# Eight-channel reagent reservoir tray

**Who needs it and why**
- Laboratory staff who fill microplates with multichannel pipettes. They need eight different liquids side by side, so that one stroke draws all eight.
- It is used once and thrown away. It is a cheap product: cost decides between otherwise equal designs.

**Use**
- Eight separate channels, each with a working fill of at least 7 ml.
- An 8-channel pipette (tips 9 mm apart, 63 mm over the outer two) reaches all eight channels at once.
- A 12-channel pipette (same spacing, 99 mm span) can draw one liquid from one channel with all its tips.
- No more than 0.3 ml is left in a channel when the tips draw air.
- Users set the tips down on the bottom, with up to 2 N over eight tips.
- At working fill, the liquids stay apart on a bench 1.5° out of level.
- An overfilled channel must not wet the bench.
- A filled tray can be carried level, by hand, to the next bench.

**Size and mass**
- Footprint within that of a standard microplate, 127.76 × 85.48 mm.
- Height 15 mm at most, so that short tips reach the bottom.
- Mass 10 g at most.

**Environment**
- Water, buffers, dilute acids and alkalis, ethanol and bleach.
- 4 to 50 °C. Sold non-sterile; no autoclaving.

**Supply**
- 500,000 trays a year.
- Packs of 100, no longer than 500 mm. One tray must come off the pack easily.

**Maker**
- A maker of plastic laboratory disposables.
- One production tool is funded. There is no labour for assembly, only for inspection and packing.

## Design

## What the pipettes and the liquid fix

The 9 mm tip spacing fixes the channel pitch, and each pitch must hold a trough and a divider. The 12-channel pipette needs a level floor longer than 99 mm. That is more than the 85.48 mm width allowed, so the troughs run lengthwise.

The loads are small:
- Liquid: 8 × 7 g × 0.00981 = 0.55 N. With the tray's 0.09 N, a filled tray weighs 0.64 N.
- Tips: 2 N / 8 = 0.25 N on each floor.
- Pack: 99 trays × 0.09 N = about 9 N on the lowest tray if the pack stands upright.

The hard parts are holding 7 ml in a 9 mm pitch, staying under 10 g, and packing 100 trays into 500 mm.

## Choices weighed

| Question | Chosen | Alternative | Why it loses |
|---|---|---|---|
| How to make a thin tray | Thermoformed sheet | Injection moulding | The formed surface is 2.8 times the outline, about 297 cm². A 0.8 mm wall weighs 297 × 0.08 × 1.05 = 25 g. At 10 g the wall is 0.32 mm, and the melt would have to run some 200 wall thicknesses just to reach the ends from the centre. |
| Trough section | U | V | At the full 15 mm height a V is about 13.2 mm deep and 7.9 mm wide: 52 mm² × 120 mm = 6.2 ml brim-full. |
| Floor | Round | Flat | If tips draw air at 0.6 mm depth, a flat floor leaves 5.4 × 0.6 × 118 = 0.38 ml. The round one leaves about 0.19 ml. |
| Divider height | Below the flange | Level with it | An overfilled trough at the edge could then run straight over the flange to the bench. |
| Tool | Cavity | Raised tool | The dividers would be drawn last, into narrow slots, and come out thinnest. |

## Seven millilitres in a 9 mm pitch

The troughs are 122 × 8.2 mm, measured where their walls would meet the flange top. The sides slope at 6° and the ends at 9°. The floor radius is 2.8 mm, which leaves only 0.4 mm flat in the middle, so the last liquid gathers in a line under the tips. After the end radii the level floor is 113.5 mm long, 7 mm beyond the outer tips of a 12-channel pipette at each end.

The tray is 13.5 mm high and the divider crests lie 1.5 mm below the flange. At 7 ml an inner trough has a section of about 59 mm² over 119 mm, and the liquid stands 2.1 mm below the crests. A lengthwise tilt of 1.5° raises it at the ends by 61 × tan 1.5° = 1.6 mm, so it stays in its trough.

The crests are rounded at R0.6, so a tip that comes down off centre slides into the trough. Above them is a shared basin of about 122 × 78 × 1.5 mm = 14 ml. Overfill goes there, and into the neighbouring troughs, before it reaches the bench. Reagents mix in that case, and bleach and acid give off chlorine when they meet. An inner trough filled to 7 ml has about 2 ml to spare below the crests, but a larger overfill can still mix them, so every bag is printed with "Never put bleach and acid in one tray". The brief lists both liquids, so the buyer must still be asked to agree to that limit.

The two outer troughs widen over a rounded shoulder 8.5 mm below the flange, to 11.6 mm at the mouth. Their floors keep the 9 mm pitch. Each trough also has a small step 4 mm down in its right end.

## A pack that doesn't wedge

Trays nest, so the side draft matters. With a 0.286 mm wall, 6° sides touch when the trays are 0.286 / tan 6° = 2.7 mm apart. At 3° they would touch at 5.5 mm, and 100 trays would be over 550 mm long.

Something must stop the trays before they touch. Four lugs do this, two in each long wall. Each is a pocket 4 mm deep whose outer wall leans outward by 10° on the way down. Its foot reaches 0.85 mm over the rim of the tray below and lands on it, 8° from level. With an ordinary 1° draft the two rounded edges would meet at about 50° and wedge.

The pitch is 4.3 mm, so the pack is 99 × 4.3 + 13.5 = about 440 mm long. The end steps would touch at 3.5 mm and stay clear. The 4 mm gap between flanges lets in air and a fingernail.

Trays nest either way round. Turned end for end, the steps come down on the plain end of the flange at almost the same height as the lugs.

## Sheet, tool and trim

| Piece | Material | Process | What it asks of the shape |
|---|---|---|---|
| Tray (1) | High-impact polystyrene sheet, white, 0.8 mm | Thermoformed in an aluminium cavity with plug and air pressure, trimmed in the tool | Draft, rounded edges, troughs open along their length, a flat flange to cut on |

High-impact polystyrene stands up to the listed liquids, though ethanol can craze it under stress. It shrinks by only about 0.5%, which keeps the pitch true. Polypropylene would also bear acetone and an autoclave, but nobody asks for that, and it shrinks more and forms over a narrower temperature range.

The sheet inside the trim line weighs 106 cm² × 0.08 cm × 1.05 g/cm³ = 8.9 g. A 1 mm sheet would weigh 11 g. Drawn to 2.8 times its area, 0.8 mm becomes 0.29 mm on average.

The troughs are about 1.5 times as deep as they are wide, which is too deep for air alone. A plug with one blade for each trough carries sheet down to the floors, then air lays it on the cavity. The underside touches the tool, so that is the accurate face. The lugs must spring by just under 0.6 mm to leave the cavity.

A steel rule trims the flange in the tool, in register with the troughs. The flange has R5 corners. Its flat is about 2.5 mm wide along most of the long sides and 0.75 mm at the stepped end, where the cut has the least room.

## From roll to pack

The only bought item in the tray is the sheet, on the roll. Nothing is assembled. The line forms, cools and trims the tray and blows it out. Staff inspect it for pinholes, nest 100 and put them in the printed bag. The pack travels on its side, because the lowest trays of an upright one would bow.

## Check against the brief

The model that follows still lacks the rim I ask for under the weak spots; the tray can't be released without it. The verdicts are for the model as it stands: fill, floor length, tilt and pack must be worked out again with the rim.

| Target | Verdict |
|---|---|
| 7 ml in each of eight channels | Met; inner troughs hold about 9 ml to the crests |
| 8-channel pipette | Met; 9 mm pitch, 63 mm over the outer floors |
| 12-channel pipette in one channel | Met; 113.5 mm of level floor for 99 mm |
| 0.3 ml left at most | To be tested; estimate 0.2 ml |
| 2 N from eight tips | Met; every floor rests on the bench |
| 1.5° out of level | Met; the limit is about 2° |
| Overfill stays off the bench | Met on a level bench, up to the basin's 14 ml; with a 1.5° fall toward a corner the basin holds only 81 × 81 × 1.5 / 6 = 1.6 ml, so the buyer must say how much overfill to allow for there |
| Carried filled | Missed in one hand, which closes the tray across its long edges; to be tested when held by both ends |
| Footprint | Met; 126.5 × 84 mm within 127.76 × 85.48 mm |
| Height 15 mm | Met; 13.5 mm at the mean wall, 14 mm if the flange keeps its full 0.8 mm |
| Mass 10 g | Met; 8.9 g |
| Liquids, 4 to 50 °C | Temperature met, as the material serves from −20 to 60 °C; formed trays must be soaked in ethanol at 50 °C and checked for crazing before release |
| Pack of 100 within 500 mm | Not shown yet; about 440 mm at the mean wall, about 490 mm if the flange keeps its full 0.8 mm. That would leave 0.1 mm a tray, so a formed pack must be measured and the lugs made shallower if it is too long |
| One tray comes off easily | To be tested; the contact faces don't wedge |
| Low cost | Not costed; one piece, one tool, no assembly |
| 500,000 trays a year | To be worked out; in 2,000 working hours it takes a tray every 14 s, and the tool's cycle time and number of cavities aren't set |

Weak spots, all still open but the missing numbers:
- **Crosswise stiffness.** The troughs stiffen the tray lengthwise, but crosswise it folds like a bellows. A filled tray can't be lifted by one long edge, and squeezing the long edges closes it. One hand grips it just there, and bleach or acid would splash out. The flange must be turned down all round into a rim that reaches the bench, which thins the wall and closes the gap that lets air into the pack. Its draft alone takes 13.5 × tan 6° = 1.4 mm a side where the footprint leaves about 0.7 mm, so the lugs and the trough ends must move in, and its stiffness and nesting have to be worked out and tested.
- **Thin spots.** The wall is thinnest where the floor radius starts, at an estimated 0.17 mm. The first formed trays must be measured there and checked for leaks. If they leak, the plug must be reshaped to carry more sheet there.
- **Tipping.** The flange overhangs the outer floors by about 10 mm. Pressing on a long edge tips an empty tray at 0.09 × 31.7 / 10.3 = about 0.3 N. A filled one tips at 0.64 × 31.7 / 10.3 = about 2 N, and at less as it empties. The same rim must carry the edge here.
- **No numbers.** The troughs aren't numbered and the ends differ little, so users must mark a corner.

design.py (build123d, millimetres) builds the pieces and their assembly, and ends with product, the parts list, where each made piece names the folder of its shop programs. Its other words: bodies: what moves as one, the first standing still; order: each copy with the way it comes from, and how far; carries: the load of its use; yearly: how many are made in a year; spec: the ratings, loads, sizes and flows of such a product.

FILE: design.py
from math import radians, tan

from build123d import *


# Sheet
SHEET = 0.8  # before forming
STRETCH = 2.8  # formed area over flat area, rounded
WALL = SHEET / STRETCH  # flange, crests and floors stay thicker than the sides; the mean all over

# Flange
LENGTH, WIDTH, HEIGHT = 126.5, 84, 13.5
CORNER_R, RIM_R = 5, 0.5

# Troughs. Inside sizes, taken where the drafted walls would meet the top of the flange.
TROUGHS, PITCH = 8, 9  # pitch 9 of multichannel pipettes
TROUGH_ML = 7  # stands 2 mm below the crests
TROUGH_L, TROUGH_W = 122, 8.2
SIDE_DRAFT, END_DRAFT, END_R = 6, 9, 2.5
FLOOR_R = 2.8
CREST_DEPTH, CREST_R, CREST_END_R = 1.5, 0.6, 0.4
OUTER_Y = (TROUGHS - 1) * PITCH / 2

# The two outer troughs widen over a rounded shoulder.
MOUTH_W, OUTER_DRAFT = 78, 7
SHOULDER_DEPTH, SHOULDER_R, KNEE_R = 8.5, 4.5, 1

# Two stacking lugs in each long wall. Their feet reach out over the rim of the next tray and carry the pack.
LUG_X, LUG_Y, LUG_SIZE, LUG_R = 52.5, 40.2, 6, 2
LUG_UNDERCUT, LUG_FOOT_R = 10, 0.2  # little enough to spring out of the tool

# A step in the right end of each trough, which runs round both corners and stays clear of the next tray
STEP_X, STEP_L, STEP_W, STEP_R, STEP_FLOOR_R = 62, 5.2, 7, 3, 0.8
CORNER_STEP_Y = 40
POCKET_DEPTH, POCKET_DRAFT, BLEND_R = 4, 1, 0.9  # of lugs and steps

TOP = HEIGHT + 2  # cutting bodies run out above the flange
RUN_OUT = 0.03  # the blends at the ends of the crests run out into the end walls
ON_BASE = (Align.CENTER, Align.CENTER, Align.MIN)
RIM_PLANE = Plane.XY.offset(HEIGHT)

# Below, skin is 0 for the wetted face of the sheet and WALL for its underside.


def reach(size, angle, z, skin):
    """Where a drafted wall stands at height z."""
    return size + skin - (HEIGHT - z) * tan(radians(angle))


def between(left, right, floor, skin):
    """Corners of the section between two walls, each (size, draft)."""
    down = [(-reach(*left, z, skin), z) for z in (TOP, floor)]
    up = [(reach(*right, z, skin), z) for z in (floor, TOP)]
    return down + up


def level_face(part, z):
    return part.faces().filter_by(Plane.XY).filter_by_position(Axis.Z, z - 0.01, z + 0.01)[0]


def lug(x, skin):
    """The pocket of a stacking lug in an outer trough, undercut toward +y."""
    floor = HEIGHT - POCKET_DEPTH - skin
    with BuildPart() as pocket:
        with Locations((x, LUG_Y - OUTER_Y - LUG_SIZE / 2, floor)):
            Box(LUG_SIZE + 2 * skin, LUG_SIZE + 2 * skin, TOP - floor, align=ON_BASE)
        draft(pocket.faces().filter_by(Axis.X), RIM_PLANE, -POCKET_DRAFT)
        draft(pocket.faces().sort_by(Axis.Y)[-1], RIM_PLANE, LUG_UNDERCUT)
        fillet(pocket.edges().group_by(Axis.Z)[1], LUG_R + skin)
        fillet(pocket.edges().group_by(Axis.Z)[0], LUG_FOOT_R + skin)
    return pocket.part


def step(width, skin):
    """The pocket of an end step. A wider one grows toward +y."""
    with BuildPart() as pocket:
        with BuildSketch(Plane.XY.offset(TOP)) as plan:
            with Locations((STEP_X - STEP_L / 2, (width - STEP_W) / 2)):
                Rectangle(STEP_L + 2 * skin, width + 2 * skin)
            fillet(plan.vertices().group_by(Axis.X)[0], LUG_R + skin)
            fillet(plan.vertices().group_by(Axis.X)[-1], STEP_R + skin)
        extrude(amount=HEIGHT - POCKET_DEPTH - skin - TOP)
        draft(pocket.faces().filter_by(Plane.XY, reverse=True), RIM_PLANE, -POCKET_DRAFT)
        fillet(pocket.edges().group_by(Axis.Z)[0], STEP_FLOOR_R + skin)
    return pocket.part


def trough(skin, outer=False):
    """The room in one trough. An outer one has its shoulder and lugs toward +y."""
    side, end = (TROUGH_W / 2, SIDE_DRAFT), (TROUGH_L / 2, END_DRAFT)
    shoulder = HEIGHT - SHOULDER_DEPTH - skin
    with BuildPart() as room:
        # U-section
        with BuildSketch(Plane.YZ) as section:
            if outer:
                Polygon(*between((0, 0), (MOUTH_W / 2 - OUTER_Y, OUTER_DRAFT), shoulder, skin), align=None)
                fillet(section.vertices().group_by(Axis.Y)[0].sort_by(Axis.X)[-1], SHOULDER_R + skin)
            Polygon(*between(side, side, WALL - skin, skin), align=None)
            fillet(section.vertices().group_by(Axis.Y)[0], FLOOR_R + skin)
            if outer:
                knee = reach(*side, shoulder, skin), shoulder
                fillet(section.vertices().sort_by_distance(knee)[0], KNEE_R - skin)
        extrude(amount=LENGTH, both=True)

        # Sloping, rounded ends
        with BuildSketch(Plane.XZ):
            Polygon(*between(end, end, -1, skin), align=None)
        extrude(amount=WIDTH, both=True, mode=Mode.INTERSECT)
        left, *_, right = room.faces().sort_by(Axis.X)
        fillet((left.edges() + right.edges()).filter_by_position(Axis.Z, -1, HEIGHT), END_R + skin)

        # End step and lugs, blended into the walls
        if outer:
            pockets = [step(CORNER_STEP_Y - OUTER_Y + STEP_W / 2, skin), lug(-LUG_X, skin), lug(LUG_X, skin)]
        else:
            pockets = [step(STEP_W, skin)]
        for pocket in pockets:
            before = room.part
            add(pocket)
            seam = new_edges(before, pocket, combined=room.part)
            fillet(seam.filter_by_position(Axis.Z, 0, TOP - 0.1), BLEND_R - skin)
    return room.part


def hollow(skin):
    """All that lies above one face of the formed sheet."""
    crest, flange = HEIGHT - CREST_DEPTH - skin, HEIGHT - skin
    ends = (TROUGH_L / 2, END_DRAFT), (STEP_X, POCKET_DRAFT)
    with BuildPart() as room:
        # Two outer and six inner troughs
        with Locations((0, OUTER_Y)):
            add(trough(skin, outer=True))
        mirror(about=Plane.XZ)
        with GridLocations(0, PITCH, 1, TROUGHS - 2):
            add(trough(skin))

        # The dividers end below the flange, in round crests that blend into the end walls.
        with BuildSketch(Plane.XZ) as basin:
            Polygon(*between(*ends, crest, skin + RUN_OUT), align=None)
            fillet(basin.vertices().group_by(Axis.Y)[0], CREST_END_R + skin)
        extrude(amount=OUTER_Y, both=True)
        crests = room.edges().filter_by(Axis.X).filter_by_position(Axis.Z, crest - 0.01, crest + 0.01)
        fillet(crests.filter_by_position(Axis.Y, -OUTER_Y + 1, OUTER_Y - 1), CREST_R - skin)
        with BuildSketch(Plane.XZ):
            Polygon(*between(*ends, -1, skin), align=None)
        extrude(amount=WIDTH, both=True, mode=Mode.INTERSECT)

        # Flange, with its rounded inner edge
        with Locations((0, 0, flange)):
            Box(2 * LENGTH, 2 * WIDTH, HEIGHT, align=ON_BASE)
        fillet(level_face(room.part, flange).inner_wires()[0].edges(), RIM_R - skin)
    return room.part


def make_tray():
    """One formed sheet: what lies between its two faces, inside the trim line."""
    with BuildPart() as tray:
        with BuildSketch():
            RectangleRounded(LENGTH, WIDTH, CORNER_R)
        extrude(amount=TOP)
        add(hollow(WALL), mode=Mode.INTERSECT)
        add(hollow(0), mode=Mode.SUBTRACT)
    return tray.part


if __name__ == "__main__":
    assembly = Compound(children=[
        Location((0, 0, 0)) * make_tray(),  # Tray-1
    ])

# Handling: masses in grams, forces in newtons
GRAMS = 9
EMPTY_N, REAGENT_N = (round(grams * 0.00981, 2) for grams in (GRAMS, TROUGHS * TROUGH_ML))
FILLED_N = EMPTY_N + REAGENT_N
TIPS_N = 2  # eight tips set down on the floors
DIP = HEIGHT - WALL  # from the rim to the floor
# The troughs are stiff lengthwise and a bellows crosswise, so the tray is gripped by its ends.
RIM_GRIP = [-(LENGTH + TROUGH_L) / 4, 0, HEIGHT]
GRIP_Z = 4
END_GRIP = [-reach(TROUGH_L / 2, END_DRAFT, GRIP_Z, WALL), PITCH / 2, GRIP_Z]
MOUTH_SPOT, FLOOR_SPOT = [0, PITCH / 2, HEIGHT], [0, PITCH / 2, WALL]

product = {
    "name": "8-channel reagent reservoir tray, 8 x 7 ml",
    "yearly": 500000,
    "pieces": {"Tray": {"folder": "tray", "material": "HIPS", "finish": "white plastic"}},
    "bodies": {"tray": ["Tray-1"]},
    "order": [{"put": ["Tray-1"]}],
    "carries": [{"on": ["Tray-1"], "newtons": REAGENT_N}],  # sold empty; the user's 56 ml are its load
    "spec": {
        "size": [LENGTH, WIDTH, HEIGHT],
        "grams": GRAMS,
        "mates": [["Tray-1", "pitch 9"]],  # the eight floors; the outer two mouths are wider
        "wetted": ["Tray-1"],
        "meets": ["water", "ethanol", "bleach"],
        "range_c": [-20, 60],
        # Eight tips share this load, one in each trough; put on one floor
        "loads": [{"on": "Tray-1", "newtons": TIPS_N, "way": [0, 0, -1], "at": FLOOR_SPOT}],
        "acts": [
            {"act": "thin pick", "mate": "stack of nested trays", "from": 0, "to": 15,
             "grip": "Tray-1", "at": RIM_GRIP, "by": ["weight", "suction"], "source": "estimated",
             "curve": [[0, 0], [0.5, 0.6], [3, 0.2], [9, EMPTY_N], [15, EMPTY_N]]},
            {"act": "set down on the bench", "mate": "bench", "from": 30, "to": 0,
             "grip": "Tray-1", "at": END_GRIP, "by": ["weight"], "source": "worked",
             "curve": [[30, -EMPTY_N], [0.5, -EMPTY_N], [0, 0]]},
            {"act": "dip a tip to fill a trough", "mate": "tip 1000", "from": 0, "to": 5,
             "hold": "Tray-1", "at": MOUTH_SPOT, "by": [], "source": "estimated",
             "curve": [[0, 0], [5, 0]]},
            {"act": "lower eight tips to the floors, draw and withdraw", "mate": "tip 200", "from": 0, "to": DIP,
             "hold": "Tray-1", "at": FLOOR_SPOT, "by": ["trough floors on the bench"], "source": "estimated",
             "curve": [[0, 0], [DIP - 0.1, 0], [DIP, TIPS_N]]},
            {"act": "sweep the tips along the floors", "mate": "tip 200", "from": 0, "to": 100,
             "hold": "Tray-1", "at": FLOOR_SPOT, "by": ["tips rubbing lightly on the floors"], "source": "estimated",
             "curve": [[0, 0], [1, 0.1], [100, 0.1]]},
            {"act": "carry filled, level and pinched between both end walls", "mate": "bench", "from": 0, "to": 50,
             "grip": "Tray-1", "at": END_GRIP, "by": ["weight of the tray and its liquid"], "source": "worked",
             "curve": [[0, 0], [1, FILLED_N], [50, FILLED_N]]},
            {"act": "lift", "mate": "bench", "from": 0, "to": 50,
             "grip": "Tray-1", "at": END_GRIP, "by": ["weight"], "source": "worked",
             "curve": [[0, 0], [0.5, EMPTY_N], [50, EMPTY_N]]},
        ],
    },
}
